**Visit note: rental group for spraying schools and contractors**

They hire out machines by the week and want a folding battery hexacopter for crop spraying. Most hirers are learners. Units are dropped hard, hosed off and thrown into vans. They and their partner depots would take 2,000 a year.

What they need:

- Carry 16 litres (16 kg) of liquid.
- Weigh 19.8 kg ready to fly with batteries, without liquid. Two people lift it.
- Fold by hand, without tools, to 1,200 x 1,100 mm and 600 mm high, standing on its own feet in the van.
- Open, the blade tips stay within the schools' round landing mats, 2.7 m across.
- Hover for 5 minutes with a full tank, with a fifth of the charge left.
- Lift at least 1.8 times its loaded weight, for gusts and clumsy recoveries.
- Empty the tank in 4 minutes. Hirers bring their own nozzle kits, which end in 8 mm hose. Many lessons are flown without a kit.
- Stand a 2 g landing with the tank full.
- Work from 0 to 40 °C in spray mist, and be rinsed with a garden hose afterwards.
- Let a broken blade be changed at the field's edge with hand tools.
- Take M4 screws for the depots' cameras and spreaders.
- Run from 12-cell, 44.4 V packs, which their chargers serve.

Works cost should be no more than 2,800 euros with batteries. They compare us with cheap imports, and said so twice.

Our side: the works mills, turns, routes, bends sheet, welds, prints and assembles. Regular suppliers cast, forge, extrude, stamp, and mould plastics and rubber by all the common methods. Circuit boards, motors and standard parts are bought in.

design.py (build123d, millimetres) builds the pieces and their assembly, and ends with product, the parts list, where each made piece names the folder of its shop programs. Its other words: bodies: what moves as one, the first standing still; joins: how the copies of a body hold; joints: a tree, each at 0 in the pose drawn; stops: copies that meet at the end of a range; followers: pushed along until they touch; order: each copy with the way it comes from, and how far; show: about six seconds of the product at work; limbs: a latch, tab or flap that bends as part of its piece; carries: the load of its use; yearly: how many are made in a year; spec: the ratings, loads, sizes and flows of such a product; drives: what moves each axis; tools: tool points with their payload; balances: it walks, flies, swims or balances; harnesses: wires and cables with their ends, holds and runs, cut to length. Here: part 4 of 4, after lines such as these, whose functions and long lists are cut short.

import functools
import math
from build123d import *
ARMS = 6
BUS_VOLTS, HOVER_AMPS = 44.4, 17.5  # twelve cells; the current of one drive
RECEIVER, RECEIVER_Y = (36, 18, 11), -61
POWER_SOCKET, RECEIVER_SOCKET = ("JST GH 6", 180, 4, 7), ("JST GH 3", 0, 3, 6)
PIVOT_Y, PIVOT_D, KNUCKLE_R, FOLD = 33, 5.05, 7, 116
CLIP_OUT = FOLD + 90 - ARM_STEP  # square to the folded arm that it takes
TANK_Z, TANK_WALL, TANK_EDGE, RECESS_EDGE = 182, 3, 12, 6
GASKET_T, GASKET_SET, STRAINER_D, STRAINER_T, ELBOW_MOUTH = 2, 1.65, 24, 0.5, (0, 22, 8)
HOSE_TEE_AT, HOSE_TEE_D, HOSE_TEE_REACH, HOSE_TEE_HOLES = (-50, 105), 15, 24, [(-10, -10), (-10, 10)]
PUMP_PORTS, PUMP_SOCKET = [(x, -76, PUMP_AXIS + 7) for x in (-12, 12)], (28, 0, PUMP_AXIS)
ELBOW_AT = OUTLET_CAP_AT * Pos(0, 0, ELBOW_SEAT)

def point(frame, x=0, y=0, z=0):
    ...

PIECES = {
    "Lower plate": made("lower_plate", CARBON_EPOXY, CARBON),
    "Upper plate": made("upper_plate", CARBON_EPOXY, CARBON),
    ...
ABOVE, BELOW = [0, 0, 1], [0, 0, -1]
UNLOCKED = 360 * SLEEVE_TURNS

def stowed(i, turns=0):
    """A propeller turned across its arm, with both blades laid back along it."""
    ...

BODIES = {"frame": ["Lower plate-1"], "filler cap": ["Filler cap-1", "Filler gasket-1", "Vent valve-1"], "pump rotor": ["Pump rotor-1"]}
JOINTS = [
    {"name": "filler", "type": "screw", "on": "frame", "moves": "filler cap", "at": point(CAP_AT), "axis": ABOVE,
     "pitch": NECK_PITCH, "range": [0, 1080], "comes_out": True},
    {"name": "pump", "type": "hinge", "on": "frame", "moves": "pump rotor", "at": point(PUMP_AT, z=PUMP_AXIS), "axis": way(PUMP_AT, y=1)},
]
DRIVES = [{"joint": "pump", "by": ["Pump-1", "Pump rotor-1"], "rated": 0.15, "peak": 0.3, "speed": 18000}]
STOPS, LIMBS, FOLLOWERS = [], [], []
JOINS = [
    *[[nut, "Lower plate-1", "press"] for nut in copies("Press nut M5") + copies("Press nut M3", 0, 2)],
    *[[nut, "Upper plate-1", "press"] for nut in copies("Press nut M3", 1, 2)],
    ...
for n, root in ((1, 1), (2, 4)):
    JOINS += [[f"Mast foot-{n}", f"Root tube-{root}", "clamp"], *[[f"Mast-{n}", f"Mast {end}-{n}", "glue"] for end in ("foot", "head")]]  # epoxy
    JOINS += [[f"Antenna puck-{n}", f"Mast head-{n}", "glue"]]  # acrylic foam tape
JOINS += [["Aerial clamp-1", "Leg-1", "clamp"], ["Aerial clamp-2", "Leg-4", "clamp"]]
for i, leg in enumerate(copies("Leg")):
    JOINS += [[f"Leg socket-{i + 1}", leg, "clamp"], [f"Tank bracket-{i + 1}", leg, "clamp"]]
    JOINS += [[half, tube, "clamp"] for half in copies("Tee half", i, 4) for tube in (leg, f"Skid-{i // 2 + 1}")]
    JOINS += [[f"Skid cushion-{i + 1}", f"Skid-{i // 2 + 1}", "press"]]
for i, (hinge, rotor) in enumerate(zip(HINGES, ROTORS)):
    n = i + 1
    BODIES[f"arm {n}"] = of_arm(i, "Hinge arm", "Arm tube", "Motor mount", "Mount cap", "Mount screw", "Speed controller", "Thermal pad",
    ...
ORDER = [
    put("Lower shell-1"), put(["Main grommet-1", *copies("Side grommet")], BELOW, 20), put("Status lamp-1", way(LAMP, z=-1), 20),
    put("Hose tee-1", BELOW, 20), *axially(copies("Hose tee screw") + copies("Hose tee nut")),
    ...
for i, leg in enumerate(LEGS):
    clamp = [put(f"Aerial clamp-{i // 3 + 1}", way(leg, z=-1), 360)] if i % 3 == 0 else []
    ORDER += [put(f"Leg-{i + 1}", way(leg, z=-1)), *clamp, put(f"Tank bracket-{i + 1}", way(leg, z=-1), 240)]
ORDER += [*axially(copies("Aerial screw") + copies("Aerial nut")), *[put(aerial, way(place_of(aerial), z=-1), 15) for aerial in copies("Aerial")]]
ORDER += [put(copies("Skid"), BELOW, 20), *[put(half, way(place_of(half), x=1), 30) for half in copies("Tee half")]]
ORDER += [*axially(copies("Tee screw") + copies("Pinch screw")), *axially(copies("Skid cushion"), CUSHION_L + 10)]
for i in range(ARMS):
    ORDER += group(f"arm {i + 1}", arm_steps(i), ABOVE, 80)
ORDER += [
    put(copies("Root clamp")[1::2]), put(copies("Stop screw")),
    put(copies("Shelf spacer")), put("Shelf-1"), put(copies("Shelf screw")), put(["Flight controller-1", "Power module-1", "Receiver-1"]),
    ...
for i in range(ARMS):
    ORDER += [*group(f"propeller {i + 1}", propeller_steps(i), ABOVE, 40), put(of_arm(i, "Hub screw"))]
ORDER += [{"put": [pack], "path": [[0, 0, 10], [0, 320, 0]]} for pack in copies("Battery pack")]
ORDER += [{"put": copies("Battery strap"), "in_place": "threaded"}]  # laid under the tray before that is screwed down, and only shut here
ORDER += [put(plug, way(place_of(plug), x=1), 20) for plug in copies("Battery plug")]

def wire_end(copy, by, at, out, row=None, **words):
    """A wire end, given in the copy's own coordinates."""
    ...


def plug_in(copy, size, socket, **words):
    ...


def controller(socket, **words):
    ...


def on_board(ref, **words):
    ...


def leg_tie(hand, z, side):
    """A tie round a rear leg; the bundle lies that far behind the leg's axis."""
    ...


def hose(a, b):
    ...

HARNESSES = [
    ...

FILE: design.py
    {"name": "Receiver lead", "after": "Receiver-1",
     "ends": {"receiver": plug_in("Receiver-1", RECEIVER, RECEIVER_SOCKET), "controller": controller("receiver")},
     "runs": [["receiver", 55, [34, -49, 417], [21, -37, 418], "controller"]],
     "wires": [[net, f"receiver.{pin}", f"controller.{pin}", f"AWG26 silicone {colour}", 0.1]
               for pin, (net, colour) in enumerate((("SBUS", "white"), ("+5V", "red"), ("GND", "black")), 1)]},
    {"name": "Pump lead", "after": "Distribution board-1",  # M12 A-coded, IEC 61076-2-101: 1 supply, 3 its return, 4 signal
     "ends": {"pump": wire_end("Pump-1", "M12 4", PUMP_SOCKET, (1, 0, 0), (0, 1, 0), after="Bracket screw-1"), "board": on_board("J10"),
              "controller": controller("pump", after="Flight controller-1")},
     "holds": {"low": leg_tie(-1, 255, -13), "high": leg_tie(-1, 300, -13), "fork": {"at": [-58, -39, 392], "along": ABOVE}},
     "runs": [{"via": ["pump", 243, [-125, 78, 113], [-178, 54, 146], [-192, 45, 182], [-183, 45, 218], "low", 51, "high", 210, [-105, 30, 342], [-62, -38, 345], "fork"], "cover": "braid"},
              ["fork", 110, [-48, -52, 411], [-22, -78, 409], [-5, -82, 399], "board"], ["fork", 75, [-45, -40, 418], [-24, -38, 418], "controller"]],
     "wires": [["PUMP", "board.2", "pump.1", "AWG20 silicone red", 1.4], ["GND", "board.1", "pump.3", "AWG20 silicone black", 1.4],
               ["FLOW", "controller.1", "pump.4", "AWG26 silicone white", 0.01], ["GND", "controller.3", "pump.2", "AWG26 silicone black", 0.01]]},
    {"name": "Suction hose", "after": "Pump-1",
     "ends": {"tank": wire_end("Outlet elbow-1", "fitting", ELBOW_MOUTH, (0, 1, 0)), "pump": wire_end("Pump-1", "fitting", PUMP_PORTS[0], (0, -1, 0))},
     "runs": [["tank", 98, "pump"]], "cables": hose("tank", "pump")},
    {"name": "Delivery hose", "after": "@tank",
     "ends": {"pump": wire_end("Pump-1", "fitting", PUMP_PORTS[1], (0, -1, 0)),
              "tee": wire_end("Hose tee-1", "fitting", (-HOSE_TEE_REACH, 0, 0), (-1, 0, 0))},
     "holds": {"leg": leg_tie(-1, 265, 14.5)},
     "runs": [["pump", 385, [-25, -30, 76], [-68, -24, 86], [-112, 32, 106], [-176, 90, 146], [-194, 99, 182], [-184, 92, 224], "leg",
               143, [-140, 99, 316], [-112, 105, 347], "tee"]], "cables": hose("pump", "tee")},
]


# ================================================================ product
# Liquid: tank -> strainer -> elbow -> pump -> hose tee, above the tank. This trainer flies without its nozzle rods;
# while the tee is shut, the pump's bypass valve returns the flow to its inlet at 4 bar, half of what hose and fittings bear.
def every(joint, value):
    return {f"{joint} {i + 1}": value for i in range(ARMS)}


PARKED = {joint: value for i in range(ARMS) for joint, value in stowed(i, turns=6).items()}
SHOW = [
    {"move": {"pump": 3600, **{j: v for j, v in PARKED.items() if j.startswith("spin")}}, "seconds": 3.5, "steady": True},
    {"move": {**PARKED, **every("lock", UNLOCKED), **every("stow", CLIP_OUT)}, "seconds": 1},
    {"move": every("fold", FOLD), "seconds": 1.8},
]

product = {
    "name": "Folding hexacopter spraying drone, 16 L",
    "yearly": 2000,
    "pieces": PIECES,
    "bodies": BODIES,
    "joins": JOINS,
    "joints": JOINTS,
    "stops": STOPS,
    "limbs": LIMBS,
    "followers": FOLLOWERS,
    "drives": DRIVES,
    "tools": [{"on": "Tank-1", "at": [0, 0, TANK_Z], "payload_kg": 16}],
    "balances": True,
    "carries": [{"on": ["Tank-1"], "newtons": 157}],
    "order": ORDER,
    "harnesses": HARNESSES,
    "show": SHOW,
    "spec": {"grams": 19800, "volts": BUS_VOLTS,
             "flows": [{"of": "water", "bar": 0.05, "in": [0, 0, TANK_Z], "out": point(ELBOW_AT, 0, ELBOW_MOUTH[1] - 2, ELBOW_MOUTH[2])}]},
}
